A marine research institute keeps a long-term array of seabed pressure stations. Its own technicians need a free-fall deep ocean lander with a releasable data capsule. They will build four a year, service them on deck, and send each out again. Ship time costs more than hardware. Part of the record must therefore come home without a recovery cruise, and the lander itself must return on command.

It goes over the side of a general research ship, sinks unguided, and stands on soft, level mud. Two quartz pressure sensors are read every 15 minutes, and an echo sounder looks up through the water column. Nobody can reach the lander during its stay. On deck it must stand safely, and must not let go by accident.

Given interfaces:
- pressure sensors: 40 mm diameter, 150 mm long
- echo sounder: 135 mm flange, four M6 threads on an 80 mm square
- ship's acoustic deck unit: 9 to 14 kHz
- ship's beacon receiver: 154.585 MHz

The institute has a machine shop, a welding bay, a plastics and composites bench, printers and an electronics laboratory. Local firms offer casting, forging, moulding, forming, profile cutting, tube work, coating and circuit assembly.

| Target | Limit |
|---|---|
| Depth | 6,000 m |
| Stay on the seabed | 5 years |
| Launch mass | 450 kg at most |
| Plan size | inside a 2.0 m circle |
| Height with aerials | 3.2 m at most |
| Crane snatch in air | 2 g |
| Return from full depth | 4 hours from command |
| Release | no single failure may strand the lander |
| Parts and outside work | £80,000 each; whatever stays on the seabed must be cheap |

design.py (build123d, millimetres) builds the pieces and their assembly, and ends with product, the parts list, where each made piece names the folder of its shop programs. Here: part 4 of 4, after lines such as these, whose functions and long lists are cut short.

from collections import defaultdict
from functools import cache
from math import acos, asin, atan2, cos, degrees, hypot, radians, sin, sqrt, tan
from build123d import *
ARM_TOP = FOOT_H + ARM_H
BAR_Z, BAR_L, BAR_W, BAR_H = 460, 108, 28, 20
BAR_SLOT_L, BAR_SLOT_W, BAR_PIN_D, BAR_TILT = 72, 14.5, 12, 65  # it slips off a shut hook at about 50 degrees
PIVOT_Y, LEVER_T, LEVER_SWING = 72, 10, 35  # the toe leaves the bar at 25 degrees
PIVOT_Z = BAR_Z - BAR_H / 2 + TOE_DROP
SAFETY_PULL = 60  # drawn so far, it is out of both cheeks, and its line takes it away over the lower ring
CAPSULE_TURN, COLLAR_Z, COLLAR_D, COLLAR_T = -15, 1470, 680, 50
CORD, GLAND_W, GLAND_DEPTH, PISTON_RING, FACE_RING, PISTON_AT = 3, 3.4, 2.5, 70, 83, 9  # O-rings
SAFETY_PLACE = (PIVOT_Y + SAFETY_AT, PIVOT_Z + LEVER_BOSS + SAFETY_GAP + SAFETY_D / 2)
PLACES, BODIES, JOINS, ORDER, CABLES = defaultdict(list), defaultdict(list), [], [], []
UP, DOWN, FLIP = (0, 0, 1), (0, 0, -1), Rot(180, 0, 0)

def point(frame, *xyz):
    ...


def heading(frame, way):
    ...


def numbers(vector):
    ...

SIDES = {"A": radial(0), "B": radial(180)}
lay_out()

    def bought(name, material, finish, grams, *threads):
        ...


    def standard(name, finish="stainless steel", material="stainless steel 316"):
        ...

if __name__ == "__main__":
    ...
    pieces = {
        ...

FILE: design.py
        "Backup ring": {**bought("split backup ring 71 x 76 x 1.4", "PTFE", "white plastic", 2), "flexible": True},
        "Piston ring": standard(f"ORING {PISTON_RING}x{CORD}", "black rubber", "rubber NBR"),
    }

    ARMED = {f"safety {name}": SAFETY_PULL for name in SIDES}
    OPEN = {**ARMED, "release A": LEVER_SWING, "release B": LEVER_SWING}
    product = {
        "name": "Deep ocean lander",
        "yearly": 4,
        "pieces": pieces,
        "bodies": {name: BODIES[name] for name in ("ballast", "cage", "lever A", "lever B", "bar", "capsule", "safety pin A", "safety pin B")},
        "joins": JOINS,
        "joints": [
            {"name": "ascent", "type": "slide", "on": "ballast", "moves": "cage", "at": [0, 0, ARM_TOP], "axis": UP, "range": [0, 700], "comes_out": True, "after": OPEN, "holds_by": "load"},
            *[{"name": f"release {name}", "type": "hinge", "on": "cage", "moves": f"lever {name}", "at": numbers(point(side, 0, PIVOT_Y, PIVOT_Z)), "axis": numbers(heading(side, (1, 0, 0))),
               "range": [0, LEVER_SWING], "after": ARMED, "holds_by": [f"Link loop-{k + 1}", f"Link holder-{k + 1}"]} for k, (name, side) in enumerate(SIDES.items())],
            *[{"name": f"safety {name}", "type": "slide", "on": "cage", "moves": f"safety pin {name}", "at": numbers(point(side, 0, *SAFETY_PLACE)), "axis": [1, 0, 0],
               "range": [0, SAFETY_PULL], "loose": True} for name, side in SIDES.items()],
            # Shut, the bar lies level on both toes; the tie's pull tips it once one is gone
            {"name": "bar tilt", "type": "hinge", "on": "ballast", "moves": "bar", "at": [0, 0, BAR_Z], "axis": [1, 0, 0], "range": [-BAR_TILT, BAR_TILT], "after": OPEN, "holds_by": "load"},
            {"name": "capsule lift", "type": "slide", "on": "cage", "moves": "capsule", "at": [0, 0, COLLAR_Z], "axis": UP, "range": [0, 1000], "comes_out": True,
             "holds_by": ["Capsule link loop-1", "Capsule link holder-1"]},
        ],
        "stops": [
            *[{"joint": f"release {name}", "at": LEVER_SWING, "between": [f"Lever-{k + 1}", f"Latch pin-{k + 3}"]} for k, name in enumerate(SIDES)],
            *[{"joint": f"safety {name}", "at": 0, "between": [f"Safety pin-{k + 1}", "Cheek-1"]} for k, name in enumerate(SIDES)],
            *[{"joint": "bar tilt", "at": tilt, "between": ["Release bar-1", "Tie-1"]} for tilt in (-BAR_TILT, BAR_TILT)],
            {"joint": "ascent", "at": 0, "between": ["Seat-1", "Upper flange-1"]},
            {"joint": "capsule lift", "at": 0, "between": ["Collar-1", "Rest-1"]},
        ],
        # Supply rails, all from primary cells; there is no stop button. On deck a safety pin locks each lever. All logic runs at 3.3 V.
        # The stay is five years. Cold (10%) and self-discharge (2% a year) leave 0.81 of each pack's charge for it.
        #   Logger packs, 14.4 V, 83 Ah of 102: battery cable to the logger board, which feeds both pressure sensors (14.4 V, 1.3 mA each while they are
        #     read, counter inputs), the infrared head (3.3 V, 40 mA, serial) and the modem (1 A fuse), each by its own cable. Time base and logic take
        #     2.15 mA at 3.3 V from a step-down converter, or 0.85 mA from the cells; with the sensors' 0.15 and the modem's 0.12 that is 49 Ah.
        #   Flat pack in the logger's sphere, 14.4 V, 1 A fuse: only the capsule's burn link (0.5 A, regulated). Its bare ends are 0.16 g, or 0.24 Ah of 4.9.
        #   Flat pack in each yellow sphere, 14.4 V, 60 uA on average, 2.6 Ah of 4.9: its acoustic board, which hears and answers through the sphere's transducer.
        #   Burn pack in each yellow sphere, 28.8 V, 2 A fuse: only its lever's burn link (1 A, regulated). Its bare ends are 0.12 g, or 0.18 Ah of 4.9.
        #     The current returns through the sea to the link's cathode and the cable's second core. A burn stays on for twice the time that both legs need.
        #   Flat pack in the modem, 14.4 V, and beside it, each through a diode, the logger packs by the fourth core of the serial cable; 0.12 mA on average:
        #     the modem board, the modem's transducer and, from a store of 9.9 mF, the echo sounder (60 W for 4 ms).
        #   Flat pack in the capsule, 14.4 V: the capsule board with its infrared link, and the satellite modem (0.6 A, switched) with its aerial;
        #     the lead over the crown brings the beacon's pressure switch to an input, which tells the board that it has surfaced.
        #   The beacons have their own cells. No cable crosses a plane of separation.
        "drives": [],  # no motor: a burn wire frees each axis, and buoyancy or the tie's load moves it
        "cables": CABLES,
        "order": ORDER,
        "show": [
            {"move": ARMED, "seconds": 0.4},
            {"move": {"capsule lift": 1000}, "seconds": 1.8},
            {"move": {"release A": LEVER_SWING}, "seconds": 0.6},
            {"move": {"release B": LEVER_SWING}, "seconds": 0.6},
            {"move": {"bar tilt": -50}, "seconds": 0.5},
            {"move": {"ascent": 700}, "seconds": 2.3},
        ],
        "spec": {
            "grams": 338000,
            "volts": 28.8,
            "loads": [
                *[{"on": f"Lever-{k + 1}", "newtons": 1400, "way": DOWN, "at": numbers(point(side, 0, BAR_L / 2, BAR_Z - BAR_H / 2))} for k, side in enumerate(SIDES.values())],  # half the ballast at 2 g
                {"on": "Keel-1", "newtons": 1000, "way": UP},  # the capsule's lift, and its drag as it is lowered through a wave at 2 m/s
                {"in": "Modem tube-1", "bar": 600},  # the sea presses from outside
            ],
        },
    }
